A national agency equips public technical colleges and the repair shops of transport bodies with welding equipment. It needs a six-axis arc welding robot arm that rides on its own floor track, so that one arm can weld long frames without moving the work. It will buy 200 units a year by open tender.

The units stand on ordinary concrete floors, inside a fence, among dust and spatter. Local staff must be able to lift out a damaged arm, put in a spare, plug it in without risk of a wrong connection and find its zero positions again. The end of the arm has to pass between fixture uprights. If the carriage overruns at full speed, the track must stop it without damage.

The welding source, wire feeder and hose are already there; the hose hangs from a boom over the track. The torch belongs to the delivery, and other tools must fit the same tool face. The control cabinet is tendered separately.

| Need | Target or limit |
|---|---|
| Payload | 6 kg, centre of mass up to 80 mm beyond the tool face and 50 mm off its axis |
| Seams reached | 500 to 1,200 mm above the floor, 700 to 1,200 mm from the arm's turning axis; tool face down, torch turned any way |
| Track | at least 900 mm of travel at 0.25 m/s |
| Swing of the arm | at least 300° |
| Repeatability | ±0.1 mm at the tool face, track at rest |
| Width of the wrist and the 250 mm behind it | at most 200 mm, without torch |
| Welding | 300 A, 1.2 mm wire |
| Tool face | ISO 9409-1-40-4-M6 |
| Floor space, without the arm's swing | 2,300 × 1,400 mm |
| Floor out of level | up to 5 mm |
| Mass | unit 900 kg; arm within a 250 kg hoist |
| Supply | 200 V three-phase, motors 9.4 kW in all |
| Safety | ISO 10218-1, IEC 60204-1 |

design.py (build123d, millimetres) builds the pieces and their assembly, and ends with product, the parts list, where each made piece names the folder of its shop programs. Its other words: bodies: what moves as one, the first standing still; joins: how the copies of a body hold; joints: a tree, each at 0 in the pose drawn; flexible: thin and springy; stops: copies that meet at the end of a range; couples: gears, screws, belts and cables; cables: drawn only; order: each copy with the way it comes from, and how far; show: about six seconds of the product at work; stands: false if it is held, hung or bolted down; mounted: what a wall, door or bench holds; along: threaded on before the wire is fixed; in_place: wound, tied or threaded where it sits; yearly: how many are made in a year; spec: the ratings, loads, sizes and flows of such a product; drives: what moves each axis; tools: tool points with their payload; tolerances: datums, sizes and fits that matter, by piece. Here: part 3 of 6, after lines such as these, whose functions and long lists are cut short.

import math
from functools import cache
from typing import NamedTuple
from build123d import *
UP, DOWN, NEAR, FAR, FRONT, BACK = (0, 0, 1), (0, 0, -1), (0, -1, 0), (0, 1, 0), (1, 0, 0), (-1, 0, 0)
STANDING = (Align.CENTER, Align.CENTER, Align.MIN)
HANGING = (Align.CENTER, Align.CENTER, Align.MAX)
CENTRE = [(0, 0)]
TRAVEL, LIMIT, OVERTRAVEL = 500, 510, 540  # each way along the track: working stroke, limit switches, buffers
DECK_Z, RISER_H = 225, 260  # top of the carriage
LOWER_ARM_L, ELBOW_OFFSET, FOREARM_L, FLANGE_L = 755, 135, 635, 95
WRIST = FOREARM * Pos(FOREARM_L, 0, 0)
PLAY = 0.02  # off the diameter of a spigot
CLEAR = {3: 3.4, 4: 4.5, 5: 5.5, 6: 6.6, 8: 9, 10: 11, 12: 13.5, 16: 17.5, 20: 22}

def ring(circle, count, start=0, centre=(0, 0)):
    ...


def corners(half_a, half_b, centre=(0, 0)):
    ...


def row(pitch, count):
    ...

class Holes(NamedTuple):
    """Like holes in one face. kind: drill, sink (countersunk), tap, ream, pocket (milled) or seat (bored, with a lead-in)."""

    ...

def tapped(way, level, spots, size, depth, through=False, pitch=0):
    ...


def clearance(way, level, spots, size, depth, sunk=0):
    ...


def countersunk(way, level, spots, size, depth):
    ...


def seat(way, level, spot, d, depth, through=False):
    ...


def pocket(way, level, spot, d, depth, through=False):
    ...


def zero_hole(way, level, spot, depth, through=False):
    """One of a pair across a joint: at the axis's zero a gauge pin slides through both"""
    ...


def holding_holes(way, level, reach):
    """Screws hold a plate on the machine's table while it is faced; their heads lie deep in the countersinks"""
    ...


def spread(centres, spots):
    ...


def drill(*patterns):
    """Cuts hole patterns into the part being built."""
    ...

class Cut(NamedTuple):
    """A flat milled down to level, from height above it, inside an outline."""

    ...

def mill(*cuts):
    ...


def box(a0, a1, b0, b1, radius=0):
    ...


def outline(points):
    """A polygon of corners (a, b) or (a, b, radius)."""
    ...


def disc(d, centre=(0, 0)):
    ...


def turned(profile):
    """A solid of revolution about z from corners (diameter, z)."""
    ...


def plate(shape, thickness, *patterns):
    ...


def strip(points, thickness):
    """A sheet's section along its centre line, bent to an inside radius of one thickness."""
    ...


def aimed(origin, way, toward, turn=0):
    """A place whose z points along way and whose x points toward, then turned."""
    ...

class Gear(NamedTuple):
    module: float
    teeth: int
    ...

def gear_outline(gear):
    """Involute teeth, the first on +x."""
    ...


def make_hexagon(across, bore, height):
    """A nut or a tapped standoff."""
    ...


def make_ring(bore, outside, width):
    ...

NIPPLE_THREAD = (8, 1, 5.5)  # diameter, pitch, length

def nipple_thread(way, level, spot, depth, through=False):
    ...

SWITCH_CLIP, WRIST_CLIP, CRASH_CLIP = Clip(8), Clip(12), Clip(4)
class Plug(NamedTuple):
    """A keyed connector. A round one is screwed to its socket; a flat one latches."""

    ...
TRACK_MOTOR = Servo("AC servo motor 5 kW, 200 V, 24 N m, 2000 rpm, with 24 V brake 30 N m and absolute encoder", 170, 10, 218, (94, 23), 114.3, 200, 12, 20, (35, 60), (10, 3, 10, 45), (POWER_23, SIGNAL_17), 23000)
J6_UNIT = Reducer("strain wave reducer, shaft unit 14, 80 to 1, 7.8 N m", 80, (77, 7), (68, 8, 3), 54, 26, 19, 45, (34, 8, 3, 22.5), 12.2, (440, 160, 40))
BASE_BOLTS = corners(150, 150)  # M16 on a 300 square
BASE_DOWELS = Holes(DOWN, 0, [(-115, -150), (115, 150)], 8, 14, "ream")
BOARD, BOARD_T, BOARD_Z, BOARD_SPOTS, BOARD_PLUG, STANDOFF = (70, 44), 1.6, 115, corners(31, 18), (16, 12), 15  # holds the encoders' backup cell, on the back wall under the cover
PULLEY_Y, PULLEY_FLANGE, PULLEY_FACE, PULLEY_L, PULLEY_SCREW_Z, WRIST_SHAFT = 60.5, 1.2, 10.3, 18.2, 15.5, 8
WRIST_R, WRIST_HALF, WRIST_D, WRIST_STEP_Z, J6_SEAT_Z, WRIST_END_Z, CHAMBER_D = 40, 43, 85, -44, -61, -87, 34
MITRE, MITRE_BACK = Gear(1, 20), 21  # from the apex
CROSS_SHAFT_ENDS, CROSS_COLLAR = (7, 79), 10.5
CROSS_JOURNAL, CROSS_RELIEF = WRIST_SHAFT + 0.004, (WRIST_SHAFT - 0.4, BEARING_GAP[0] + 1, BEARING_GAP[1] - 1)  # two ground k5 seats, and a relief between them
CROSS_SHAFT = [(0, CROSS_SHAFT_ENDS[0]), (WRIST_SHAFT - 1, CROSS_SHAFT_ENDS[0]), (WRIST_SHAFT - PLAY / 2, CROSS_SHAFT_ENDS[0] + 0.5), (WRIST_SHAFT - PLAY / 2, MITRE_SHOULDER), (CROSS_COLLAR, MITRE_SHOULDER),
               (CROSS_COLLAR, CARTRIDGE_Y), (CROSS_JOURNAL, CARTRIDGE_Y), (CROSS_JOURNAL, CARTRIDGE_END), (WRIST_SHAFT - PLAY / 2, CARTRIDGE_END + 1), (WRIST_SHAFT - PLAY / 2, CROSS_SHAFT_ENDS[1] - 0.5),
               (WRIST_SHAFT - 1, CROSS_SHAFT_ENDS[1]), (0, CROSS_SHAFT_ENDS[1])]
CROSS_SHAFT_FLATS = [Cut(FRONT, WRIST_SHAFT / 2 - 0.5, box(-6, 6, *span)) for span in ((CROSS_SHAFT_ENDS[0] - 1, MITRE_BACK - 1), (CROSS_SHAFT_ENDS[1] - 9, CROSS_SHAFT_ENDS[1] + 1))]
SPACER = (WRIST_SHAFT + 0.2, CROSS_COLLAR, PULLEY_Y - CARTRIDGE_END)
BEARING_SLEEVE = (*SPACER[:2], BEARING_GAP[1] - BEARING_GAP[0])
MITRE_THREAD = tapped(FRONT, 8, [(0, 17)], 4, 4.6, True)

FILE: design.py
def make_cross_shaft():
    relief, start, end = CROSS_RELIEF
    with BuildPart() as shaft:
        add(turned(CROSS_SHAFT))
        add(Pos(0, 0, start) * make_ring(relief, CROSS_COLLAR, end - start), mode=Mode.SUBTRACT)
        mill(*CROSS_SHAFT_FLATS)
    return shaft.part


def make_pulley_spacer():
    return make_ring(*SPACER)


def make_bearing_sleeve():
    return make_ring(*BEARING_SLEEVE)


@cache
def make_mitre_gear():
    """Its apex is the origin and its hub points up; the first gap is on +x."""
    lean, r = math.sqrt(0.5), MITRE.radius
    back = Gear(MITRE.module, MITRE.teeth / lean)  # the spur wheel that the back cone unrolls to
    flank = [(h, (back.radius + h) * math.radians(180 / back.teeth - back.half_tooth(back.radius + h)) + 0.02) for h in (-1.25, -0.6, 0, 0.5, 1.2)]
    gap = [Vector(r + h * lean, side * w, r - h * lean) for side in (-1, 1) for h, w in flank[::side]]
    with BuildPart() as gear:
        add(turned([(WRIST_SHAFT, 7.5), (11.6, 7.5), (14, 6.1), (2 * (r + lean), r - lean), (17, 11.5), (16, 13), (16, MITRE_BACK), (WRIST_SHAFT, MITRE_BACK)]))
        with PolarLocations(0, MITRE.teeth):
            add(Solid.make_loft([Wire.make_polygon([p * size for p in gap]) for size in (0.55, 1.1)], True), mode=Mode.SUBTRACT)
        drill(MITRE_THREAD)
    return gear.part


# Cap and tool flange are measured from the J6 reducer's seat, toward the tool.
FLANGE_D, FLANGE_END, CAP_END, FLANGE_SEAL = 50, FLANGE_L + J6_SEAT_Z, J6_SEAT_Z - WRIST_END_Z, (50, 58, 4)
WRIST_CAP = [(J6_UNIT.flange[0] + 1, 0.2), (WRIST_D, 0.2), (WRIST_D, CAP_END - 1), (WRIST_D - 2, CAP_END), (FLANGE_SEAL[1] + 1, CAP_END), (FLANGE_SEAL[1], CAP_END - 0.5), (FLANGE_SEAL[1], CAP_END - FLANGE_SEAL[2]),
             (J6_UNIT.body + 1, CAP_END - FLANGE_SEAL[2]), (J6_UNIT.body + 1, J6_UNIT.flange[1]), (J6_UNIT.flange[0], J6_UNIT.flange[1]), (J6_UNIT.flange[0], 0.7)]
WRIST_CAP_HOLES = clearance(UP, CAP_END, J6_UNIT.flange_spots(), 3, CAP_END - J6_UNIT.flange[1], 3.2)
WRIST_CAP_ZERO = zero_hole(UP, CAP_END, (36, 0), 8)
TOOL_RECESS = (25, 6)  # ISO 9409-1-40-4-M6
TOOL_FLANGE = [(J6_UNIT.output + 1, J6_UNIT.height - 2), (FLANGE_D, J6_UNIT.height - 2), (FLANGE_D, FLANGE_END - 1), (FLANGE_D - 1.2, FLANGE_END), (TOOL_RECESS[0] + 1, FLANGE_END), (TOOL_RECESS[0], FLANGE_END - 0.5),
               (TOOL_RECESS[0], FLANGE_END - TOOL_RECESS[1]), (16, FLANGE_END - TOOL_RECESS[1]), (16, J6_UNIT.height), (J6_UNIT.output, J6_UNIT.height), (J6_UNIT.output, J6_UNIT.height - 1.5)]
TOOL_SPOTS, TOOL_PIN = ring(40, 4, 45), [(20, 0)]
TOOL_FLANGE_HOLES = clearance(UP, FLANGE_END, J6_UNIT.output_spots(), 3, FLANGE_END - J6_UNIT.height, 4)
TOOL_FLANGE_THREADS = tapped(UP, FLANGE_END, TOOL_SPOTS, 6, 9)
TOOL_FLANGE_PIN = Holes(UP, FLANGE_END, TOOL_PIN, 6, 7, "ream")


def make_wrist_cap():
    with BuildPart() as cap:
        add(turned(WRIST_CAP))
        drill(WRIST_CAP_HOLES, WRIST_CAP_ZERO)
    return cap.part


def make_tool_flange():
    with BuildPart() as flange:
        add(turned(TOOL_FLANGE))
        drill(TOOL_FLANGE_HOLES, TOOL_FLANGE_THREADS, TOOL_FLANGE_PIN)
    return flange.part


# ---------------------------------------------------------------- torch, measured from the wrist's centre
# Wire, gas and welding current come to the mount's top in the welder's hose, which hangs from a boom over the track
HUB_D, HUB_Z, HUB_SPIGOT, HUB_REACH, BRACKET_W, SPACER_W = 54, (-115, -FLANGE_L), 4, 50, 50, 36
ANGLE = [(HUB_REACH, -97), (70, -97), (72, -108), (72, -212), (61, -212), (61, -134, 10), (HUB_REACH, -116)]
TORCH_X, MOUNT_FLAT, MOUNT_Z, SPACER_Z = 131, 106, (-148, -206, -272, -306), (-205, -153)
ANGLE_SPOTS, MOUNT_SPOTS = [(-8, -106), (8, -106)], corners(10, 18, (0, -180))
ANGLE_PINS, MOUNT_PINS, BRACKET_PIN = [(-19, -106), (19, -106)], [(0, -162), (0, -198)], (6, 16)  # a round pin and a diamond one hold each joint


def pin_holes(way, level, spots):
    return Holes(way, level, spots, BRACKET_PIN[0], BRACKET_PIN[1] / 2 + 0.5, "ream")


HUB_STEP = Cut(UP, ANGLE[0][1], box(HUB_D / 2, HUB_REACH + 5, -30, 30))
HUB_HOLES = clearance(DOWN, HUB_Z[0], TOOL_SPOTS, 6, HUB_Z[1] - HUB_Z[0], 7)
HUB_PIN = Holes(UP, HUB_Z[1], TOOL_PIN, 6, 8, "ream")
HUB_THREADS, HUB_DOWELS = tapped(FRONT, HUB_REACH, ANGLE_SPOTS, 6, 14), pin_holes(FRONT, HUB_REACH, ANGLE_PINS)
HUB_ZERO = zero_hole(UP, HUB_STEP.level, WRIST_CAP_ZERO.spots[0], HUB_STEP.level - HUB_Z[0], True)
ANGLE_HOLES = [clearance(FRONT, 72, ANGLE_SPOTS, 6, 72 - HUB_REACH, 9), clearance(BACK, 61, MOUNT_SPOTS, 5, 11, 5.5)]
ANGLE_DOWELS = [pin_holes(FRONT, 72, MOUNT_PINS)._replace(depth=11, through=True), pin_holes(BACK, HUB_REACH, ANGLE_PINS)]
SPACER_HOLES = clearance(FRONT, MOUNT_FLAT, MOUNT_SPOTS, 5, MOUNT_FLAT - 72)
SPACER_DOWELS = [pin_holes(BACK, 72, MOUNT_PINS), pin_holes(FRONT, MOUNT_FLAT, MOUNT_PINS)]
SPACER_POCKETS = [Cut(way, way[1] * (SPACER_W / 2 - 3), box(77, 100, -197, -168, 3.5)) for way in (NEAR, FAR)]
MOUNT_THREADS = tapped(BACK, MOUNT_FLAT, MOUNT_SPOTS, 5, 12)
CRASH_PLUG, CRASH_SOCKET = Plug("4 contacts, 30 V, for the crash switch", 8), aimed((TORCH_X, 27, MOUNT_Z[0] - 8), FAR, BACK)
CRASH_CLIP_THREAD = tapped(UP, SPACER_Z[1], [(89, 0)], 4, 9)
SLEEVE_D, TUBE_D, TUBE_WALL, TUBE_TOP, TUBE_CORNER, TUBE_BEND, TUBE_R, TUBE_END = 20, 18, 3.5, -274, -358, 45, 60, 134  # copper under an insulating sleeve
HOLDER_D, HOLDER_SLIT, HOLDER_SLIT_Z, NECK_O_RING, NECK_O_RING_Z = 38, 1.5, -291, (TUBE_D, 1.5), -286  # the slit holder squeezes the neck all round, below the gas seal
INDEX_PIN, INDEX_Z, INDEX_TIP = (4, 16), -277, TORCH_X + 5.5  # stands in a slot at the neck's end
NECK_SLOT = Cut(UP, INDEX_Z - 3, box(TORCH_X, TORCH_X + TUBE_D, -INDEX_PIN[0] / 2, INDEX_PIN[0] / 2), 8)
NECK_SCREW_SPOT = (TORCH_X - 13.5, -299)
NECK_SCREW_HOLE = clearance(FAR, HOLDER_D / 2, [NECK_SCREW_SPOT], 5, HOLDER_D / 2, 13)
NECK_SCREW_THREAD = tapped(FAR, -HOLDER_SLIT / 2, [NECK_SCREW_SPOT], 5, HOLDER_D / 2, True)
NOZZLE_D, NOZZLE_SEAT, NOZZLE_TAPER, NOZZLE_END, NOZZLE_THREAD = 21, 152, 189, 217, (18, 1, 12)
TORCH_HEADING = (-math.sin(math.radians(TUBE_BEND)), 0, -math.cos(math.radians(TUBE_BEND)))
TORCH_END = WRIST * aimed((TORCH_X, 0, TUBE_CORNER), TORCH_HEADING, FAR)  # the gas nozzle's parts are measured from the neck's corner
NECK_THREAD, INSULATOR_THREAD, TIP_SEAT, TIP_L = (12, 1, 12), (14, 1), 192, 22  # diameter, pitch, length
NOZZLE_THREAD_END, DIFFUSER_START = NOZZLE_SEAT + NOZZLE_THREAD[2], TUBE_END - NECK_THREAD[2]
DIFFUSER_COLLAR, SPANNER, GAS_BORE = (16.5, TUBE_END + 8), 14, (8, 174)  # the collar is tightened on the neck's end, metal on metal, and carries the current
LINER, LINER_NIPPLE = (4, 1.8), (7, MOUNT_Z[0] - 7, MOUNT_Z[0] + 3)  # leads the wire from the mount's top to the tip; the gas flows round it
INSULATOR = [(DIFFUSER_COLLAR[0] + 0.2, TUBE_END + 0.5), (NOZZLE_D, TUBE_END + 0.5), (NOZZLE_D, NOZZLE_SEAT), (NOZZLE_THREAD[0], NOZZLE_SEAT),
             (NOZZLE_THREAD[0], NOZZLE_THREAD_END - 0.8), (NOZZLE_THREAD[0] - 1.6, NOZZLE_THREAD_END), (13, NOZZLE_THREAD_END), (13, NOZZLE_SEAT), (INSULATOR_THREAD[0], NOZZLE_SEAT),
             (INSULATOR_THREAD[0], DIFFUSER_COLLAR[1]), (DIFFUSER_COLLAR[0] + 0.2, DIFFUSER_COLLAR[1])]

DIFFUSER = [(GAS_BORE[0], DIFFUSER_START), (10.8, DIFFUSER_START), (NECK_THREAD[0], DIFFUSER_START + 0.6), (NECK_THREAD[0], TUBE_END - 2), (10.6, TUBE_END - 2), (10.6, TUBE_END), (DIFFUSER_COLLAR[0], TUBE_END),
            DIFFUSER_COLLAR, (12.6, DIFFUSER_COLLAR[1]), (12.6, DIFFUSER_COLLAR[1] + 2), (INSULATOR_THREAD[0], DIFFUSER_COLLAR[1] + 2), (INSULATOR_THREAD[0], NOZZLE_SEAT - 2), (12, NOZZLE_SEAT - 1),
            (12, GAS_BORE[1] + 4), (10, TIP_SEAT), (LINER[0], TIP_SEAT), (LINER[0], GAS_BORE[1] + 0.7), GAS_BORE]
DIFFUSER_FLATS = [Cut(way, way[0] * SPANNER / 2, box(-8, 8, TUBE_END - 1, DIFFUSER_COLLAR[1] + 1)) for way in (FRONT, BACK)]
DIFFUSER_THREAD = tapped(UP, TIP_SEAT, CENTRE, 6, 8)
LINER_THREAD = tapped(NEAR, -6, [(0, 177.5)], 3, 4.4, True)  # a set screw keeps the liner against the tip
GAS_HOLES = [Holes(FRONT, 6, [(0, 167)], 2.5, 12, through=True), Holes(FAR, 6, [(0, 171)], 2.5, 12, through=True)]
NOZZLE = [(NOZZLE_THREAD[0], NOZZLE_SEAT), (NOZZLE_D, NOZZLE_SEAT), (NOZZLE_D, NOZZLE_TAPER), (16, NOZZLE_END), (13, NOZZLE_END), (13, NOZZLE_TAPER + 8), (17, NOZZLE_TAPER), (17, NOZZLE_THREAD_END + 1), (NOZZLE_THREAD[0], NOZZLE_THREAD_END + 1)]


def hub_shape():
    with BuildSketch() as shape:
        Circle(HUB_D / 2)
        add(outline(box(0, HUB_REACH, -BRACKET_W / 2, BRACKET_W / 2)))
        fillet(shape.vertices().filter_by_position(Axis.X, 1, HUB_D / 2), 7)
    return shape.sketch


def make_torch_hub():
    with BuildPart() as hub:
        extrude(Pos(0, 0, HUB_Z[0]) * hub_shape(), HUB_Z[1] - HUB_Z[0], dir=UP)
        add(turned([(0, HUB_Z[1]), (TOOL_RECESS[0] - PLAY, HUB_Z[1]), (TOOL_RECESS[0] - PLAY, HUB_Z[1] + HUB_SPIGOT), (0, HUB_Z[1] + HUB_SPIGOT)]))
        mill(HUB_STEP)
        drill(HUB_HOLES, HUB_PIN, HUB_THREADS, HUB_DOWELS, HUB_ZERO)
    return hub.part


def make_torch_angle():
    with BuildPart() as angle:
        extrude(Plane.XZ * outline(ANGLE), BRACKET_W / 2, both=True)
        drill(*ANGLE_HOLES, *ANGLE_DOWELS)
    return angle.part


def make_torch_spacer():
    with BuildPart() as spacer:
        extrude(Plane.XZ * outline(box(72, MOUNT_FLAT, *SPACER_Z)), SPACER_W / 2, both=True)
        mill(*SPACER_POCKETS)
        drill(SPACER_HOLES, *SPACER_DOWELS, CRASH_CLIP_THREAD)
    return spacer.part


def make_crash_mount_head():
    with BuildPart() as head:
        with BuildSketch(Plane.XY.offset(MOUNT_Z[1])):
            with Locations((TORCH_X, 0)):
                Circle(25)
                with PolarLocations(25.5, 11, -110, 242):  # cooling flutes
                    Circle(2.5, mode=Mode.SUBTRACT)
            add(outline(box(MOUNT_FLAT, TORCH_X - 12, -15, 15)))
        extrude(amount=MOUNT_Z[0] - MOUNT_Z[1])
        with Locations(CRASH_SOCKET):
            Cylinder(CRASH_PLUG.thread / 2, CRASH_PLUG.thread / 2, align=STANDING)
            Cylinder(CRASH_PLUG.thread / 2 + 1, 6, align=HANGING)
        drill(MOUNT_THREADS, pin_holes(BACK, MOUNT_FLAT, MOUNT_PINS), Holes(UP, MOUNT_Z[0], [(TORCH_X, 0)], 10, 60, head=(16, 20)))
    return head.part


def make_crash_mount_boot():
    _, top, bottom, _ = MOUNT_Z
    return turned([(10, top), (58, top), (58, -239), (50, -239), (50, -246), (56, -246), (50, bottom), (10, bottom)])


def make_crash_mount_holder():
    (*_, top, bottom), bore, groove, half = MOUNT_Z, TUBE_D + PLAY, TUBE_D + 1.6 * NECK_O_RING[1], 0.7 * NECK_O_RING[1]
    with BuildPart() as holder:
        with Locations((TORCH_X, 0)):
            add(turned([(10, top), (HOLDER_D, top), (HOLDER_D, bottom + 1), (HOLDER_D - 2, bottom), (TUBE_D + 1, bottom), (bore, bottom + 0.5), (bore, NECK_O_RING_Z - half), (groove, NECK_O_RING_Z - half),
                        (groove, NECK_O_RING_Z + half), (bore, NECK_O_RING_Z + half), (bore, TUBE_TOP), (10, TUBE_TOP)]))
        mill(Cut(DOWN, HOLDER_SLIT_Z, box(TORCH_X - HOLDER_D, TORCH_X, -HOLDER_SLIT / 2, HOLDER_SLIT / 2), HOLDER_SLIT_Z - bottom),
             Cut(UP, HOLDER_SLIT_Z, box(TORCH_X - HOLDER_D, TORCH_X, -HOLDER_D, HOLDER_D), 1))
        drill(NECK_SCREW_HOLE, NECK_SCREW_THREAD, Holes(FRONT, TORCH_X + HOLDER_D / 2, [(0, INDEX_Z)], INDEX_PIN[0], HOLDER_D / 2))
    return holder.part


def swan_neck(top, outside, bore, end=TUBE_END):
    corner = Vector(TORCH_X, 0, TUBE_CORNER)
    with BuildPart() as tube:
        with BuildLine() as path:
            FilletPolyline((TORCH_X, 0, top), corner, corner + Vector(TORCH_HEADING) * end, radius=TUBE_R)
        with BuildSketch(Plane((TORCH_X, 0, top))):
            Circle(outside / 2)
            Circle(bore / 2, mode=Mode.SUBTRACT)
        sweep(path=path.line)
    return tube.part


def make_torch_neck():
    with BuildPart() as neck:
        add(swan_neck(TUBE_TOP, TUBE_D, TUBE_D - 2 * TUBE_WALL))
        chamfer(neck.faces().sort_by(Axis.Z)[-1].outer_wire().edges(), 0.5)
        mill(NECK_SLOT)
        with Locations(Plane(Vector(TORCH_X, 0, TUBE_CORNER) + Vector(TORCH_HEADING) * TUBE_END, z_dir=TORCH_HEADING)):
            Cylinder(NECK_THREAD[0] / 2, NECK_THREAD[2] + 3, align=HANGING, mode=Mode.SUBTRACT)
    return neck.part


def make_neck_sleeve():
    """Shrunk onto the neck, which carries the welding current."""
    return swan_neck(MOUNT_Z[3], SLEEVE_D, TUBE_D - 0.05)


def make_wire_liner():
    d, low, high = LINER_NIPPLE
    with BuildPart() as liner:
        add(swan_neck(low, *LINER, TIP_SEAT - 6.5))
        with Locations((TORCH_X, 0)):
            add(turned([(LINER[1], low), (d, low), (d, high), (LINER[0], high), (LINER[1], high - 3)]))
    return liner.part


def make_insulator():
    return turned(INSULATOR)


def make_diffuser():
    with BuildPart() as diffuser:
        add(turned(DIFFUSER))
        mill(*DIFFUSER_FLATS)
        drill(DIFFUSER_THREAD, LINER_THREAD, *GAS_HOLES)
    return diffuser.part


def make_gas_nozzle():
    return turned(NOZZLE)


def make_contact_tip():
    return turned([(1.3, -4), (3, -6), (6, -6), (6, 0), (8, 0), (8, TIP_L - 5), (4, TIP_L), (1.3, TIP_L)])


# ---------------------------------------------------------------- track
TRACK_L, TRACK_Y, TRACK_X = 2000, 100, 13  # length; the frame's middle
TUBE, TUBE_T, TUBE_CORNER_R, TUBE_Z, GAUGE = 90, 8, 12, 90, 674
TUBE_TOP_Z, LEFT_X, RIGHT_X = TUBE_Z + TUBE / 2, TRACK_X - GAUGE / 2, TRACK_X + GAUGE / 2
RAIL_X, RAIL_Z, RAIL, RAIL_SPOTS = (-337, 353), 145, (45, 38, TRACK_L - 20), row(105, 19)  # size 45 profile rail
CROSS_Y, FOOT_Y, BRACKET_Y = (-949, 0, 949), (-850, 0, 850), (-720, -165, 390, 945)
TRACK = Pos(0, TRACK_Y, 0)
SEAT_X, SEAT_Z, RIGHT_SEAT_X = (-365, -199), 153, (315, 390)
RACK, RACK_BACK, RACK_Z, RACK_SPOTS = 24, -219, SEAT_Z - 4, row(125, 16)  # it lies in a rebate that is milled with the rail's groove
PINION, PINION_Z = Gear(2, 34, -19.53), (151, 173, 193)
DRIVE = (RACK_BACK + RACK - PINION.module + PINION.radius, 385)  # y
END_PLATE_T, TRAY_BRACKET_SPOTS = 6, [(24, 70), (24, 102)]


def tube_threads(x):
    return tapped(UP, TUBE / 2, [(x, y) for y in RAIL_SPOTS], 12, TUBE_T, True)


LEFT_TUBE_THREADS = [tube_threads(RAIL_X[0] - LEFT_X), tapped(BACK, -TUBE / 2, [(y + a, z - TUBE_Z) for y in BRACKET_Y for a, z in TRAY_BRACKET_SPOTS], 8, TUBE_T, True),
                     tapped(BACK, -TUBE / 2, [(y, 0) for y in (-300, -420, -480)], 6, TUBE_T, True)]  # the frame's earth screws
RIGHT_TUBE_THREADS = [tube_threads(RAIL_X[1] - RIGHT_X)]
SIDE_TUBE_L, CROSS_TUBE_L = TRACK_L - 2 * END_PLATE_T, GAUGE - TUBE
CROSS_TUBE_VENT = Holes(DOWN, -TUBE / 2, CENTRE, 6, TUBE_T, through=True)


def make_tube(length, patterns, size=TUBE, wall=TUBE_T, radius=TUBE_CORNER_R):
    with BuildPart() as tube:
        with BuildSketch(Plane.XZ):
            RectangleRounded(size, size, radius)
            RectangleRounded(size - 2 * wall, size - 2 * wall, radius - wall, mode=Mode.SUBTRACT)
        extrude(amount=length / 2, both=True)
        drill(*patterns)
    return tube.part


def make_left_tube():
    return make_tube(SIDE_TUBE_L, LEFT_TUBE_THREADS)


def make_right_tube():
    return make_tube(SIDE_TUBE_L, RIGHT_TUBE_THREADS)


def make_cross_tube():
    return make_tube(CROSS_TUBE_L, [CROSS_TUBE_VENT])


END_PLATE = box(-TUBE / 2, TUBE / 2, -TUBE / 2, TUBE / 2, 2)
JOINT_PLATE_THREADS = tapped(UP, END_PLATE_T, corners(27, 22), 8, END_PLATE_T, True)  # for the next length of track


def make_end_plate():
    return plate(outline(END_PLATE), END_PLATE_T)


def make_joint_plate():
    return plate(outline(END_PLATE), END_PLATE_T, JOINT_PLATE_THREADS)


# A foot is measured outward from the side tube's outer face.
PAD, PAD_T, PAD_Z, FLOOR_PLATE_T, FOOT_SCREW_X = box(-77, 96, -80, 80, 2), 15, 30, 20, 45
FLOOR_PLATE = [(-16, -80), (142, -80), (152, -70), (152, 70), (142, 80), (-16, 80), (-26, 70), (-26, -70)]
GUSSET, GUSSET_T, GUSSET_Y = [(0, 0), (96, 0), (96, 3), (3, 78), (0, 78)], 10, 69
PAD_THREADS = tapped(UP, PAD_T, [(FOOT_SCREW_X, -36), (FOOT_SCREW_X, 36)], 16, PAD_T, True)  # levelling screws
PAD_HOLE = clearance(UP, PAD_T, [(FOOT_SCREW_X, 0)], 16, PAD_T)
FLOOR_PLATE_THREAD = tapped(UP, FLOOR_PLATE_T, PAD_HOLE.spots, 16, FLOOR_PLATE_T, True)
ANCHOR_HOLES = clearance(UP, FLOOR_PLATE_T, [(122, -45), (122, 45)], 16, FLOOR_PLATE_T)


def make_foot_pad():
    return plate(outline(PAD), PAD_T, PAD_THREADS, PAD_HOLE)


def make_gusset():
    return plate(outline(GUSSET), GUSSET_T)


def make_floor_plate():
    return plate(outline(FLOOR_PLATE), FLOOR_PLATE_T, FLOOR_PLATE_THREAD, ANCHOR_HOLES)


# The seats lie on z = 0, on top of the tubes.
SEAT_T, RAIL_SEAT_T, SHOULDER = SEAT_Z - TUBE_TOP_Z, RAIL_Z - TUBE_TOP_Z, (15, 25)
LEFT_SEAT, RIGHT_SEAT = (box(*x, -TRACK_L / 2, TRACK_L / 2) for x in (SEAT_X, RIGHT_SEAT_X))
RAIL_GROOVE = Cut(UP, RAIL_SEAT_T, box(RAIL_X[0] - RAIL[0] / 2 - 0.5, RAIL_X[0] + RAIL[0] / 2, -TRACK_L / 2 - 12, TRACK_L / 2 + 12), SEAT_T - RAIL_SEAT_T)
LEFT_SEAT_THREADS, RIGHT_SEAT_THREADS = (tapped(UP, RAIL_SEAT_T, [(x, y) for y in RAIL_SPOTS], 12, RAIL_SEAT_T, True) for x in RAIL_X)
RACK_REBATE = Cut(UP, RACK_Z - TUBE_TOP_Z, box(RACK_BACK, SEAT_X[1] + 12, -TRACK_L / 2 - 12, TRACK_L / 2 + 12), SEAT_Z - RACK_Z)
RACK_THREADS = tapped(UP, RACK_REBATE.level, [(RACK_BACK + 9, y) for y in RACK_SPOTS], 6, RACK_REBATE.level, True)
RACK_HOLES = clearance(UP, RACK_Z + RACK, RACK_THREADS.spots, 6, RACK, 7)
SHOULDER_AT = (RACK_BACK - SHOULDER[0] / 2, 0, SEAT_Z + SHOULDER[1] / 2)  # the bar is pushed against the laid rack, and screwed down
SHOULDER_HOLES = countersunk(UP, SHOULDER[1] / 2, [(0, y) for y in row(270, 8)], 5, SHOULDER[1])
SHOULDER_THREADS = tapped(UP, SEAT_T, spread([SHOULDER_AT[:2]], SHOULDER_HOLES.spots), 5, SEAT_T, True)
TRACK_ZERO = (-246, -283)  # a gauge pin through the carriage finds this hole at mid stroke
SEAT_ZERO = Holes(UP, SEAT_T, [(TRACK_ZERO[0], TRACK_ZERO[1] - TRACK_Y)], 8, SEAT_T, "ream", True)
SWITCH_Y, FLAG, FLAG_T = (-250, 450), box(-40, 40, 0, 18, 1), 5  # the flags pass the inductive switches at 2, and cover them from LIMIT until the buffers are squashed
FLAG_Y = [y + side * (LIMIT + FLAG[1][0]) for y, side in zip(SWITCH_Y, (-1, 1))]
FLAG_HOLES = countersunk(UP, FLAG_T, [(a, RAIL_SEAT_T / 2) for a in (-28, 28)], 3, FLAG_T)
FLAG_THREADS = tapped(FRONT, RIGHT_SEAT_X[1], spread([(y - TRACK_Y, 0) for y in FLAG_Y], FLAG_HOLES.spots), 3, 8)
RAIL_HOLES = clearance(UP, RAIL[1], [(0, y) for y in RAIL_SPOTS], 12, RAIL[1], 17)


def make_left_seat():
    with BuildPart() as bed:
        extrude(outline(LEFT_SEAT), SEAT_T)
        mill(RAIL_GROOVE, RACK_REBATE)
        drill(LEFT_SEAT_THREADS, RACK_THREADS, SHOULDER_THREADS, SEAT_ZERO)
    return bed.part


def make_right_seat():
    return plate(outline(RIGHT_SEAT), RAIL_SEAT_T, RIGHT_SEAT_THREADS, FLAG_THREADS)


def make_rack_shoulder():
    with BuildPart() as bar:
        Box(SHOULDER[0], TRACK_L, SHOULDER[1])
        drill(SHOULDER_HOLES)
    return bar.part


def rail_section(play=0):
    half, high = RAIL[0] / 2, RAIL[1]
    side = [(half, -play), (half, 6), (half - 7, 13), (half - 7, 22), (half, 29), (half, 31), (half - 7, high + play)]
    return Plane.XZ * outline([(x + play, z) for x, z in side] + [(-x - play, z) for x, z in side[::-1]])


@cache
def make_rail():
    with BuildPart() as rail:
        extrude(rail_section(), RAIL[2] / 2, both=True)
        drill(RAIL_HOLES)
    return rail.part


def make_rail_cap():
    """Driven in flush, so that no spatter gathers over the screws"""
    d = RAIL_HOLES.head[0] + 0.08
    return turned([(0, 0), (d, 0), (d, -4), (d - 1, -4.5), (0, -4.5)])


BLOCK_W, BLOCK_L, BLOCK_H, BLOCK_GAP, BLOCK_Y = 120, 140, 60, 9.5, (-200, 400)
BLOCK_THREADS = tapped(UP, BLOCK_H, corners(50, 40), 12, 22, True)
BLOCK_GREASE = nipple_thread(FAR, BLOCK_L / 2, (0, 49), 8)  # on the outer end, where a grease gun reaches it over the rail


@cache
def make_guide_block():
    with BuildPart() as block:
        extrude(Plane.XZ * outline(box(-BLOCK_W / 2, BLOCK_W / 2, BLOCK_H - BLOCK_THREADS.depth, BLOCK_H)), 50, both=True)
        extrude(Plane.XZ * outline(box(-43, 43, BLOCK_GAP, BLOCK_H - 2, 2)), BLOCK_L / 2, both=True)
        extrude(rail_section(0.15), BLOCK_L, both=True, mode=Mode.SUBTRACT)
        drill(BLOCK_THREADS, BLOCK_GREASE)
    return block.part


def make_rack():
    helix, module = math.radians(-PINION.helix), PINION.module
    pitch, flank, line = math.pi * module / math.cos(helix), math.tan(math.radians(20)) / math.cos(helix), DRIVE[0] - PINION.radius
    first = DRIVE[1] - TRACK_Y + (RACK_Z - sum(PINION_Z[:2]) / 2) * math.tan(helix)
    gap = [(line + h, side * (pitch / 4 + h * flank)) for side in (-1, 1) for h in (-1.25 * module, module)[::side]]
    teeth = [(x, first + k * pitch + y) for k in range(-200, 120) for x, y in gap]
    with BuildPart() as rack:
        extrude(Pos(0, 0, RACK_Z) * Face(Wire.make_polygon(teeth + [(RACK_BACK, teeth[-1][1]), (RACK_BACK, teeth[0][1])])), RACK / math.cos(helix), dir=(0, math.sin(helix), math.cos(helix)))
        Box(2 * GAUGE, RAIL[2], GAUGE, mode=Mode.INTERSECT)
        drill(RACK_HOLES)
    return rack.part


STOP_X, STOP_PLATE, STOP_PLATE_T, STOP_RIB, STOP_RIB_T = 96.5, box(-37.5, 37.5, 0, 67, 2), 15, [(0, 0), (35, 0), (35, 6), (6, 62), (0, 62)], 8
# At 300 mm/s carriage, arm and the motor's rotor bring 93 J; a buffer takes that in 45 mm with 5 kN, which the rack's teeth bear.
BUFFER_D, BUFFER_L, BUFFER_STUD, BUFFER_Y, BUFFER_Z = 50, 80, (10, 14), 930, 170
STOP_THREAD = tapped(UP, STOP_PLATE_T, [(0, BUFFER_Z - TUBE_TOP_Z)], BUFFER_STUD[0], STOP_PLATE_T, True)


def make_buffer_seat():
    return plate(outline(STOP_PLATE), STOP_PLATE_T, STOP_THREAD)


def make_buffer_rib():
    return plate(outline(STOP_RIB), STOP_RIB_T)


def make_buffer():
    d, length = BUFFER_STUD
    return turned([(0, -length), (d, -length), (d, 0), (BUFFER_D, 0), (BUFFER_D, BUFFER_L, 3), (0, BUFFER_L)])


def make_limit_flag():
    return plate(outline(FLAG), FLAG_T, FLAG_HOLES)


TRAY_X, TRAY_Z, TRAY_T, SHEET = (-649, -435), (124, 174), 2, 3
CHAIN_X, CHAIN_W, CHAIN_H, CHAIN_R, CHAIN_END, CHAIN_LINKS, CHAIN_BEND = -540, 112, 35, 70, 150, 21, 36
CHAIN_PITCH = 2 * CHAIN_R * math.sin(math.radians(CHAIN_BEND / 2))
CHAIN_Z = TRAY_Z[0] + TRAY_T + 1 + CHAIN_H / 2
CHAIN_TOP = CHAIN_Z + 2 * CHAIN_R + CHAIN_H / 2
CHAIN_END_THREADS = tapped(NEAR, -CHAIN_H / 2, [(12, -36), (12, 36)], 6, 8, True)
CHAIN_SPOTS = [(CHAIN_X + across, CHAIN_END + along) for along, across in CHAIN_END_THREADS.spots]
CHAIN_FOOT_PIN = 8
CHAIN_FOOT_THREADS = tapped(DOWN, 0, [(8, -12), (8, 12)], 6, 7, True)
TRAY_SPOTS = [(x, 24) for x in (TRAY_X[0] + 22, TRAY_X[1] - 22)]
TRAY_HOLES = clearance(UP, TRAY_Z[0] + TRAY_T, [(x, y + a) for y in BRACKET_Y for x, a in TRAY_SPOTS], 6, TRAY_T)
TRAY_CHAIN_HOLES = clearance(DOWN, TRAY_Z[0], [(CHAIN_X + side * (CHAIN_W / 2 + 1 + a), CHAIN_END + b - TRACK_Y) for side in (-1, 1) for a, b in CHAIN_FOOT_THREADS.spots], 6, TRAY_T)
CHAIN_CABLES = {  # place across the chain, and diameter
    "Signal": (-35, 12), "Wrist power": (-21, 12), "Main power": (-6, 14), "Track motor": (9.5, 13), "Track encoder": (21, 6), "Earth": (28, 5), "Track signal": (35, 6),
}
CLAMP, CLAMP_Z, TRAY_CLAMP_AT, ARM_CLAMP_AT = (106, 20, 36), CHAIN_H / 2, (CHAIN_X, 90), (-470, 92)  # strain relief at both ends of the chain
CLAMP_THREADS = tapped(DOWN, 0, [(-46, 0), (46, 0)], 5, 12)
TRAY_CLAMP_HOLES = clearance(DOWN, TRAY_Z[0], [(CHAIN_X + a, TRAY_CLAMP_AT[1] - TRACK_Y) for a, _ in CLAMP_THREADS.spots], 5, TRAY_T)
TRAY_EARTH_HOLE = Holes(UP, TRAY_Z[0] + TRAY_T, [(CHAIN_X + CHAIN_CABLES["Earth"][0], -220)], 12, TRAY_T, through=True)
TRAY_STUD_HOLE = clearance(DOWN, TRAY_Z[0], [(-480, -360)], 6, TRAY_T)  # for the tray's own earth screw
TRAY_SECTION = [(TRAY_X[0] + TRAY_T / 2, TRAY_Z[1]), (TRAY_X[0] + TRAY_T / 2, TRAY_Z[0] + TRAY_T / 2), (TRAY_X[1] - TRAY_T / 2, TRAY_Z[0] + TRAY_T / 2), (TRAY_X[1] - TRAY_T / 2, TRAY_Z[1])]
TUBE_FACE, BRACKET_FLANGE, BRACKET_WEB_Z, BRACKET_ROOT = LEFT_X - TUBE / 2, 42, 79, (-413, 47, 115)
TRAY_BRACKET_HOLES = [clearance(UP, TRAY_Z[0], TRAY_SPOTS, 6, SHEET), clearance(BACK, TUBE_FACE - SHEET, TRAY_BRACKET_SPOTS, 8, SHEET)]


def make_tray():
    with BuildPart() as tray:
        extrude(Plane.XZ * strip(TRAY_SECTION, TRAY_T), TRACK_L / 2, both=True)
        drill(TRAY_HOLES, TRAY_CHAIN_HOLES, TRAY_CLAMP_HOLES, TRAY_EARTH_HOLE, TRAY_STUD_HOLE)
    return tray.part


def make_tray_bracket():
    mid, (root, low, high) = SHEET / 2, BRACKET_ROOT
    with BuildPart() as bracket:
        extrude(Plane.YZ.offset(TRAY_X[0]) * strip([(mid, BRACKET_WEB_Z), (mid, TRAY_Z[0] - mid), (BRACKET_FLANGE, TRAY_Z[0] - mid)], SHEET), TUBE_FACE - 3 * SHEET - TRAY_X[0], dir=FRONT)
        extrude(Plane.XY.offset(low) * strip([(root, mid), (TUBE_FACE - mid, mid), (TUBE_FACE - mid, BRACKET_FLANGE)], SHEET), high - low, dir=UP)
        drill(*TRAY_BRACKET_HOLES)
    return bracket.part


@cache
def make_chain_link(end=False):
    """Its pin is on z and its eye one pitch along x. It bends toward +y: the outer lids meet when it is straight, the inner ones at full bend."""
    half, wall, lid = CHAIN_H / 2, CHAIN_W / 2 - 10, 8 if end else 4
    gap = half * math.tan(math.radians(CHAIN_BEND / 2)) + 0.1
    with BuildPart() as link:
        for side in (-1, 1):
            inner, outer = Plane.XY.offset(side * wall), Plane.XY.offset(side * (wall + 5))
            extrude(inner * (disc(CHAIN_H) + outline(box(0, CHAIN_PITCH - half - 1, -half, half))), 4.8, dir=(0, 0, side))
            extrude(outer * (disc(CHAIN_H, (CHAIN_PITCH, 0)) + outline(box(half + 1, CHAIN_PITCH, -half, half)) - disc(10.2, (CHAIN_PITCH, 0))), 5, dir=(0, 0, side))
            extrude(inner * (disc(10) + outline(box(half + 1, CHAIN_PITCH - half - 1, -half, half))), 10, dir=(0, 0, side))
        for start, low, high in ((0.1, -half, lid - half), (gap, half - 4, half)):
            extrude(outline(box(start, CHAIN_PITCH - start, low, high)), wall - 0.2, both=True)
            extrude(outline(box(start, CHAIN_PITCH - half - 1, low, high)), wall, both=True)
        if end:
            drill(CHAIN_END_THREADS)
    return link.part


@cache
def make_chain_foot():
    with BuildPart() as foot:
        extrude(Plane.XZ * outline([(0, 0), (15, 0), (15, 7), (3, 7), (3, 30), (0, 30)]), 20, both=True)
        extrude(Plane.YZ * disc(CHAIN_FOOT_PIN, (0, CHAIN_Z - TRAY_Z[0] - TRAY_T)), 6, dir=BACK)  # takes the last link's eye
        drill(CHAIN_FOOT_THREADS)
    return foot.part


@cache
def make_cable_clamp():
    """The cables run along y."""
    with BuildPart() as clamp:
        Box(*CLAMP, align=STANDING)  # two halves, drawn shut as one
        drill(CLAMP_THREADS, *[Holes(FAR, CLAMP[1] / 2, [(across, CLAMP_Z)], d, CLAMP[1]) for across, d in CHAIN_CABLES.values()])
    return clamp.part


def root(rising, low, high):
    """Where a rising function passes zero."""
    for _ in range(30):
        middle = (low + high) / 2
        low, high = (middle, high) if rising(middle) < 0 else (low, middle)
    return middle


def chain_pins(travel=0):
    """The chain's pins (y, z), from the carriage round the loop to the feet."""

    def laid(run):
        def at(s):
            turn = min(max((s - run) / CHAIN_R, 0), math.pi)
            return CHAIN_END + travel + min(s, run) + CHAIN_R * math.sin(turn) - max(s - run - math.pi * CHAIN_R, 0), CHAIN_Z + CHAIN_R * (1 + math.cos(turn))

        marks = [0]
        for _ in range(CHAIN_LINKS):
            marks.append(root(lambda s: math.dist(at(s), at(marks[-1])) - CHAIN_PITCH, marks[-1], marks[-1] + 1.1 * CHAIN_PITCH))
        return [at(s) for s in marks]

    return laid(root(lambda run: laid(run)[-1][0] - CHAIN_END, 0, CHAIN_LINKS * CHAIN_PITCH))


def chain_bends(travel=0):
    pins = [Vector(pin) for pin in chain_pins(travel)]
    return [math.degrees(math.asin((c - b).normalized().cross((b - a).normalized()).Z)) for a, b, c in zip(pins, pins[1:], pins[2:])]


# ---------------------------------------------------------------- carriage, measured from its plate's underside
DECK_T, DECK_HALF, DECK_Y = 20, 422, (-300, 500)
UNDER_DECK = Pos(0, 0, DECK_Z - DECK_T)
RISER_PLATE, RISER_PLATE_T, RISER_BOX, RISER_WALL = 265, 20, 193, 15
RISER_FOOT_SPOTS, RISER_HEAD_SPOTS = (corners(reach, 163) + corners(163, reach) for reach in (237, 212))
ADAPTER, ADAPTER_T, ADAPTER_SLOTS, STRIP_X, STRIP = (113, 105), 12, (93, 85), -24, 20
STRIKER, STRIKER_SPOTS = (60, 30, 62), [(-17, 0), (17, 0)]
STRIKER_AT = [(STOP_X, TRACK_Y + side * (BUFFER_Y - BUFFER_L - OVERTRAVEL - STRIKER[1] / 2)) for side in (-1, 1)]
DATUM_BAR, DATUM_SPOTS = (20, 760, 10), [(0, y) for y in row(230, 4)]
DATUM_AT = (RAIL_X[0] + BLOCK_W / 2 + DATUM_BAR[0] / 2, TRACK_Y)
POST, POST_WALL, POST_AT, POST_H, POST_SPOTS = 100, 4, (-352, -10), 105, [(-25, 0), (25, 0)]
SKIRT_Z, SKIRT_Y, SKIRT_TABS, TAB_X, SPARE_X = 137, [TRACK_Y + y for y in row(240, 4)], (-394, 408), (-379, 28, 393), (-312, 322)
STRIP_SPOTS = [(0, -45), (0, 45)]
FELT_PINION, FELT_BORE, FELT_STUD = PINION._replace(teeth=18, thinned=0.1), 12, 10  # rolls on the rack and oils its teeth; it is fed through its axle from a nipple on the deck
FELT_AT = (DRIVE[0] - PINION.radius + FELT_PINION.radius, DRIVE[1] - 100 * math.tau * PINION.radius / PINION.teeth)  # a hundred teeth from the drive
FELT_THREAD = nipple_thread(UP, DECK_T, FELT_AT, DECK_T, True)
DRIVE_OPENING = pocket(UP, DECK_T, DRIVE, 180, DECK_T, True)
SWITCH_LEAD_HOLE = Holes(UP, DECK_T, [(60, TRACK_Y)], 24, DECK_T, through=True)
BLOCK_HOLES = clearance(UP, DECK_T, spread([(x, y) for y in BLOCK_Y for x in RAIL_X], BLOCK_THREADS.spots), 12, DECK_T, 10)
STRIKER_HOLES = clearance(UP, DECK_T, spread(STRIKER_AT, STRIKER_SPOTS), 10, DECK_T, 10.5)
DECK_THREADS = [tapped(UP, DECK_T, spots, size, DECK_T, True) for spots, size in (
    (RISER_FOOT_SPOTS, 20), (corners(*ADAPTER_SLOTS, DRIVE), 10), (spread([(STRIP_X, DRIVE[1])], STRIP_SPOTS) + spread([POST_AT], POST_SPOTS), 8))]
DATUM_THREADS = tapped(DOWN, 0, spread([DATUM_AT], DATUM_SPOTS), 6, 12)
DECK_DOWELS = Holes(UP, DECK_T, [(-230, -230), (230, 230)], 8, 10, "ream")  # for the riser
DECK_ZERO = Holes(UP, DECK_T, [TRACK_ZERO], 8, DECK_T, "ream", True)
P_CLIP_THREADS = tapped(DOWN, 0, [(x, TRACK_Y + SWITCH_CLIP.reach) for x in (160, 370)], 4, 10)  # for the switches' leads
EDGE_THREADS = [tapped(way, way[0] * DECK_HALF, [(y, DECK_T / 2) for y in SKIRT_Y], 5, 10) for way in (BACK, FRONT)] + [tapped(FAR, DECK_Y[1], [(x, DECK_T / 2) for x in xs], 5, 10) for xs in (TAB_X, SPARE_X)]
DECK, DECK_HOLDING = box(-DECK_HALF, DECK_HALF, *DECK_Y, 5), [holding_holes(DOWN, 0, 200), holding_holes(UP, DECK_T, 200)]


def make_carriage_plate():
    return plate(outline(DECK), DECK_T, DRIVE_OPENING, SWITCH_LEAD_HOLE, BLOCK_HOLES, STRIKER_HOLES, *DECK_THREADS, DECK_DOWELS, DECK_ZERO, DATUM_THREADS, P_CLIP_THREADS, FELT_THREAD, *EDGE_THREADS, *DECK_HOLDING)


DATUM_HOLES = countersunk(DOWN, -DATUM_BAR[2], DATUM_SPOTS, 6, DATUM_BAR[2])
STRIKER_THREADS = tapped(UP, 0, STRIKER_SPOTS, 10, 23)


def make_datum_bar():
    with BuildPart() as bar:
        Box(*DATUM_BAR, align=HANGING)
        drill(DATUM_HOLES)
    return bar.part


def make_striker():
    with BuildPart() as striker:
        Box(*STRIKER, align=HANGING)
        drill(STRIKER_THREADS)
    return striker.part


SKIRT_LOW, SWITCH, SWITCH_Z = SKIRT_Z - DECK_Z + DECK_T, (25, 40, 15), 146 - DECK_Z + DECK_T
SKIRT_HOLES = [clearance(way, way[0] * (DECK_HALF + SHEET), EDGE_THREADS[0].spots, 5, SHEET) for way in (BACK, FRONT)]
SWITCH_THREADS = tapped(FRONT, 0, [(-12, 0), (12, 0)], 4, 8)
SWITCH_HOLES = clearance(FRONT, DECK_HALF + SHEET, spread([(y, SWITCH_Z) for y in SWITCH_Y], SWITCH_THREADS.spots), 4, SHEET)


def skirt_section(side):
    x, tab, (near, far) = side * (DECK_HALF + SHEET / 2), SKIRT_TABS[side > 0], (DECK_Y[0] - SHEET / 2, DECK_Y[1] + SHEET / 2)
    return [(tab, near), (x, near), (x, far), (tab, far)]


def make_left_skirt():
    with BuildPart() as skirt:
        extrude(Pos(0, 0, SKIRT_LOW) * strip(skirt_section(-1), SHEET), DECK_T - SKIRT_LOW, dir=UP)
        drill(SKIRT_HOLES[0])
    return skirt.part


def make_right_skirt():
    with BuildPart() as skirt:
        extrude(Pos(0, 0, SKIRT_LOW) * strip(skirt_section(1), SHEET), -SKIRT_LOW, dir=UP)
        extrude(outline(box(DECK_HALF, DECK_HALF + SHEET, DECK_Y[0] + 2 * SHEET, DECK_Y[1] - 2 * SHEET)), DECK_T)
        drill(SKIRT_HOLES[1], SWITCH_HOLES)
    return skirt.part


def make_limit_switch():
    with BuildPart() as switch:
        Box(*SWITCH, align=(Align.MAX, Align.CENTER, Align.CENTER))
        drill(SWITCH_THREADS)
    return switch.part


TAB = box(-14, 14, -19, 12, 2)
TAB_HOLES = clearance(UP, SHEET, [(0, 0), (0, -13)], 5, SHEET)


def make_bellows_tab():
    return plate(outline(TAB), SHEET, TAB_HOLES)


# The track drive is measured from the top of the carriage.
GEARBOX_D, GEARBOX_PILOT, GEARBOX_SHAFT, GEARBOX_KEY, GEARBOX_Z = 158, 130, 40, (12, 23), (ADAPTER_T, 143, 159, 185, 215, 237)
GEARBOX_THREADS = tapped(DOWN, ADAPTER_T, ring(145, 4, 45), 12, 20)
GEARBOX_MOTOR_THREADS = tapped(UP, GEARBOX_Z[5], TRACK_MOTOR.spots((0, 0)), 12, GEARBOX_Z[5] - GEARBOX_Z[4], True)
ADAPTER_BORE = seat(UP, ADAPTER_T, (0, 0), GEARBOX_PILOT, 6)
ADAPTER_OPENING = pocket(UP, ADAPTER_T, (0, 0), 100, ADAPTER_T, True)
ADAPTER_HOLES = Holes(DOWN, 0, GEARBOX_THREADS.spots, 12.5, ADAPTER_T, through=True)
STRIP_L = 2 * ADAPTER[1]
STRIP_HOLES = clearance(UP, STRIP, STRIP_SPOTS, 8, STRIP, 8.5)
JACK_THREADS = tapped(FRONT, STRIP / 2, [(-80, ADAPTER_T / 2), (80, ADAPTER_T / 2)], 6, STRIP, True)
PINION_HUB = 62
PINION_THREADS = [tapped(way, PINION_HUB / 2, [(0, 30)], 8, depth, True) for way, depth in ((FRONT, 8), (FAR, 11.5))]  # on the key, and on the shaft
PINION_CAP, GEARBOX_SHOULDER = (46, 12), 48  # the cap draws the pinion against the shaft's shoulder, and takes the thrust of its teeth
PINION_CAP_HOLE = countersunk(DOWN, 0, CENTRE, 12, PINION_CAP[1])
GEARBOX_END_THREAD = tapped(DOWN, PINION_Z[0] + 1 - DECK_Z, CENTRE, 12, 26)


def adapter_shape():
    with BuildSketch() as shape:
        Rectangle(2 * ADAPTER[0], 2 * ADAPTER[1])
        chamfer(shape.vertices(), 10)
        with Locations(*corners(*ADAPTER_SLOTS)):  # the mesh is set in these
            SlotCenterToCenter(12, CLEAR[10], mode=Mode.SUBTRACT)
    return shape.sketch


def make_adapter_plate():
    return plate(adapter_shape(), ADAPTER_T, ADAPTER_OPENING, ADAPTER_BORE, ADAPTER_HOLES)


def make_tension_strip():
    with BuildPart() as bar:
        Box(STRIP, STRIP_L, STRIP, align=STANDING)
        drill(STRIP_HOLES, JACK_THREADS)
    return bar.part


def make_gearbox_case():
    foot, top, bore = *GEARBOX_Z[:2], GEARBOX_SHAFT + 10.2
    seams = [corner for z in (30, 52, 78, 105) for corner in ((GEARBOX_D, z - 1), (GEARBOX_D - 2, z), (GEARBOX_D, z + 1))]
    with BuildPart() as case:
        add(turned([(bore, foot - 5), (GEARBOX_PILOT - PLAY, foot - 5), (GEARBOX_PILOT - PLAY, foot), (GEARBOX_D + 2, foot), (GEARBOX_D + 2, 28), *seams, (GEARBOX_D, top), (bore, top)]))
        drill(GEARBOX_THREADS)
    return case.part


def make_gearbox_bell():
    _, foot, rim, neck, square, top = GEARBOX_Z
    with BuildPart() as bell:
        add(turned([(0, foot), (GEARBOX_D, foot), (GEARBOX_D, rim), (128, rim), (128, neck), (0, neck)]))
        with Locations((0, 0, rim)):
            with PolarLocations(71, 8, 22.5):
                Cylinder(6.5, 7, align=STANDING)
        for side, corner, low, high in ((128, 15, neck, square), (TRACK_MOTOR.side, TRACK_MOTOR.corner, square, top)):
            with BuildSketch(Plane.XY.offset(low)):
                chamfer(Rectangle(side, side).vertices(), corner)
            extrude(amount=high - low)
        drill(seat(UP, top, (0, 0), TRACK_MOTOR.pilot, 4), pocket(UP, top, (0, 0), 60.2, top - foot - 10), pocket(UP, top, (0, 0), 40.2, top - foot), GEARBOX_MOTOR_THREADS)
    return bell.part


def make_gearbox_output():
    end, shoulder = GEARBOX_END_THREAD.level, PINION_Z[2] - DECK_Z
    with BuildPart() as shaft:
        add(turned([(0, end), (GEARBOX_SHAFT - 2, end), (GEARBOX_SHAFT - PLAY, end + 1), (GEARBOX_SHAFT - PLAY, shoulder), (GEARBOX_SHOULDER, shoulder), (GEARBOX_SHOULDER, 4), (GEARBOX_SHAFT + 10, 4),
                    (GEARBOX_SHAFT + 10, GEARBOX_Z[1]), (0, GEARBOX_Z[1])]))
        with BuildSketch(Plane.YZ):
            with Locations((0, (end + shoulder) / 2)):
                SlotOverall(36, GEARBOX_KEY[0] - PLAY, rotation=90)
        extrude(amount=GEARBOX_KEY[1])
        drill(GEARBOX_END_THREAD)
    return shaft.part

def make_gearbox_input():
    (d, length), (key, high, *_), top = TRACK_MOTOR.shaft, TRACK_MOTOR.key, GEARBOX_Z[5] - 4
    with BuildPart() as hub:
        add(turned([(0, GEARBOX_Z[1] + 0.1), (40, GEARBOX_Z[1] + 0.1), (40, GEARBOX_Z[1] + 10.1), (60, GEARBOX_Z[1] + 10.1), (60, top), (d + 2, top), (d, top - 1), (d, top - length), (0, top - length)]))
        mill(Cut(UP, top - length, box(0, d / 2 + high + 0.3, -key / 2, key / 2), length))
    return hub.part


def helical_wheel(gear):
    """Left-handed and as wide as the track pinion's teeth; its first tooth is on +x at half height."""
    face = PINION_Z[1] - PINION_Z[0]
    twist = math.degrees(face * math.tan(math.radians(gear.helix)) / gear.radius)
    return Solid.extrude_linear_with_rotation(Rot(0, 0, -twist / 2) * gear_outline(gear), (0, 0, 0), (0, 0, face), twist)


def make_track_pinion():
    length = PINION_Z[2] - PINION_Z[0]
    with BuildPart() as pinion:
        add(helical_wheel(PINION))
        Cylinder(PINION_HUB / 2, length, align=STANDING)
        drill(seat(UP, length, (0, 0), GEARBOX_SHAFT, length, True), *PINION_THREADS)
        mill(Cut(UP, 0, box(0, GEARBOX_KEY[1] + 0.3, -GEARBOX_KEY[0] / 2, GEARBOX_KEY[0] / 2), length))  # DIN 6885
    return pinion.part


def make_felt_pinion():
    with BuildPart() as pinion:
        add(helical_wheel(FELT_PINION))
        Hole(FELT_BORE / 2)
    return pinion.part


def make_felt_pinion_axle():
    low, high = (z - DECK_Z + DECK_T + play for z, play in zip(PINION_Z, (-0.2, 0.2)))
    journal, middle, d = FELT_BORE - 0.1, (low + high) / 2, NIPPLE_THREAD[0]
    with BuildPart() as axle:
        add(turned([(0, low - 2), (24, low - 2), (24, low), (journal, low), (journal, high), (17, high), (17, 0), (d, 0), (d, FELT_STUD), (0, FELT_STUD)]))
        add(Pos(0, 0, -8) * make_hexagon(19, d, 8))
        drill(Holes(UP, FELT_STUD, CENTRE, 3, FELT_STUD - middle + 2), Holes(BACK, -journal / 2, [(0, middle)], 2, journal / 2))
    return axle.part


def make_pinion_cap():
    return plate(disc(PINION_CAP[0]), PINION_CAP[1], PINION_CAP_HOLE)


CHAIN_ARM_X, CHAIN_ARM_HALF, CHAIN_ARM_WEB, SHELF_END = (-622, POST_AT[0] - POST / 2), 42, (294, -452, 236), CHAIN_END + 30  # the chain arm is measured from the floor
CHAIN_ARM_TOP = DECK_Z + POST_H
CHAIN_ARM_SECTION = [(POST_AT[1] + y, z) for y, z in ((SHEET / 2 - CHAIN_ARM_HALF, CHAIN_ARM_WEB[2]), (SHEET / 2 - CHAIN_ARM_HALF, CHAIN_ARM_TOP - SHEET / 2), (CHAIN_ARM_HALF - SHEET / 2, CHAIN_ARM_TOP - SHEET / 2),
                                                       (CHAIN_ARM_HALF - SHEET / 2, CHAIN_TOP + SHEET / 2), (SHELF_END - POST_AT[1], CHAIN_TOP + SHEET / 2))]
CHAIN_ARM_HOLES = clearance(UP, CHAIN_TOP + SHEET, CHAIN_SPOTS, 6, SHEET)
ARM_CLAMP_HOLES = clearance(UP, CHAIN_TOP + SHEET, [(ARM_CLAMP_AT[0], ARM_CLAMP_AT[1] + a) for a, _ in CLAMP_THREADS.spots], 5, SHEET)
POST_FOOT, POST_FOOT_T = box(*[side * (POST / 2 - POST_WALL - PLAY) for side in (-1, 1, -1, 1)], 5), 10
POST_FOOT_HOLES = clearance(UP, POST_FOOT_T, POST_SPOTS, 8, POST_FOOT_T)


def make_chain_arm():
    (tip, root), (high, knee, low) = CHAIN_ARM_X, CHAIN_ARM_WEB
    with BuildPart() as arm:
        extrude(Plane.YZ.offset(tip) * strip(CHAIN_ARM_SECTION, SHEET), root - tip, dir=FRONT)
        extrude(Plane.XZ * outline([(tip, high), (tip, low), (knee, low)]), POST, dir=NEAR, mode=Mode.SUBTRACT)
        drill(CHAIN_ARM_HOLES, ARM_CLAMP_HOLES)
    return arm.part


def make_chain_post():
    return make_tube(POST_H, [], POST, POST_WALL, 2 * POST_WALL)


def make_post_foot():
    return plate(outline(POST_FOOT), POST_FOOT_T, POST_FOOT_HOLES)


def make_post_cap():
    with BuildPart() as cap:
        extrude(outline(box(-POST / 2, POST / 2, -POST / 2, POST / 2, 2 * POST_WALL)), 3)
        with BuildSketch():
            RectangleRounded(POST - 2 * POST_WALL, POST - 2 * POST_WALL, POST_WALL)
            RectangleRounded(POST - 2 * POST_WALL - 5, POST - 2 * POST_WALL - 5, 2, mode=Mode.SUBTRACT)
        extrude(amount=-15)
    return cap.part


# ---------------------------------------------------------------- riser
RISER_SHAPE, RISER_WALL_H = box(-RISER_PLATE, RISER_PLATE, -RISER_PLATE, RISER_PLATE, 20), RISER_H - 2 * RISER_PLATE_T
RISER_OPENINGS = [pocket(UP, RISER_PLATE_T, (0, 0), d, RISER_PLATE_T, True) for d in (300, 120)]
RISER_FOOT_HOLES, RISER_HEAD_HOLES = (clearance(UP, RISER_PLATE_T, spots, 20, RISER_PLATE_T) for spots in (RISER_FOOT_SPOTS, RISER_HEAD_SPOTS))
ARM_PLATE_THREADS = tapped(UP, RISER_PLATE_T, BASE_BOLTS, 16, RISER_PLATE_T, True)
RISER_FOOT_DOWELS = Holes(DOWN, 0, DECK_DOWELS.spots, 8, RISER_PLATE_T, "ream", True)
WALL_DOWEL = Holes(FAR, RISER_WALL_H, [(-100, RISER_WALL / 2)], 8, 10, "ream")  # in the top edge of each wide wall
RISER_HEAD_DOWELS = Holes(DOWN, 0, [(side * WALL_DOWEL.spots[0][0], side * (RISER_WALL / 2 - RISER_BOX)) for side in (1, -1)], 8, 10, "ream")
ARM_PLATE_DOWELS = Holes(UP, RISER_PLATE_T, BASE_DOWELS.spots, 8, 12, "ream")
RISER_FOOT_HOLDING, ARM_PLATE_HOLDING = holding_holes(DOWN, 0, 150), [holding_holes(DOWN, 0, 95), holding_holes(UP, RISER_PLATE_T, 95)]
WIDE_WALL, NARROW_WALL = (box(-half, half, 0, RISER_WALL_H) for half in (RISER_BOX, RISER_BOX - RISER_WALL))
RIB, RIB_T = [(0, 0), (RISER_PLATE - RISER_BOX - 1, 0), (45, RISER_WALL_H), (0, RISER_WALL_H)], 20
RISER_LUG, RISER_LUG_T = [(0, -17), (36, -17, 16), (36, 17, 16), (0, 17)], 18  # takes a screw of the arm's plate
RISER_LUG_THREAD = tapped(UP, RISER_LUG_T, [(212 - RISER_BOX, 0)], 20, RISER_LUG_T, True)
PANEL_AT, PANEL, PANEL_SPOTS = (-96, 120), box(-80, 80, -78, 78, 5), corners(73, 71)  # on the chain's side
SOCKETS = {  # four sizes: place on the panel, and plug
    "Main power": ((-41, 6), Plug("10 contacts, 500 V, 35 A", 36)),
    "Wrist power": ((5, 40), Plug("24 contacts, 400 V, 7.5 A", 32)),
    "Signal": ((46, 6), Plug("36 contacts, 60 V, 2 A", 28)),
    "Track signal": ((-32, -45), Plug("8 contacts, 30 V, for the limit switches", 12)),
}
ARM_SOCKETS, SOCKET_BACK = list(SOCKETS)[:3], 26  # these lead through the panel: the arm's own plugs are screwed on behind, and leave with it through the arm plate's hole
PANEL_WINDOW = Cut(UP, 0, box(PANEL_AT[0] - 66, PANEL_AT[0] + 66, PANEL_AT[1] - 63, PANEL_AT[1] + 63, 10), RISER_WALL)
PANEL_THREADS = tapped(UP, RISER_WALL, spread([PANEL_AT], PANEL_SPOTS), 5, 9)
RISER_EARTH_THREADS = tapped(UP, RISER_WALL, [(-140, 22), (-46, 22)], 6, RISER_WALL, True)
INNER_EARTH_THREAD = tapped(DOWN, 0, [(-PANEL_AT[0], PANEL_AT[1])], 6, RISER_WALL, True)  # faces the window, through which a long driver reaches it
SOCKET_HOLES = {name: clearance(UP, SHEET, corners(plug.thread / 2 + 1, plug.thread / 2 + 1), 3, SHEET) for name, (_, plug) in SOCKETS.items()}
PANEL_HOLES = [clearance(UP, SHEET, PANEL_SPOTS, 5, SHEET), clearance(UP, SHEET, [(50, -50)], 6, SHEET),
               *[Holes(UP, SHEET, [spot], plug.thread + 0.5, SHEET, through=True) for spot, plug in SOCKETS.values()],
               tapped(UP, SHEET, [hole for name, (spot, _) in SOCKETS.items() for hole in spread([spot], SOCKET_HOLES[name].spots)], 3, SHEET, True)]
BOARD_HOLES = Holes(UP, BOARD_T, BOARD_SPOTS, 3.2, BOARD_T, through=True)
CELL_AT = (0, -5)
CELL_PEGS = Holes(UP, BOARD_T, [(CELL_AT[0] - side * 23.25, CELL_AT[1] + side * 6) for side in (-1, 1)], 2.6, BOARD_T, through=True)  # of the AA holder
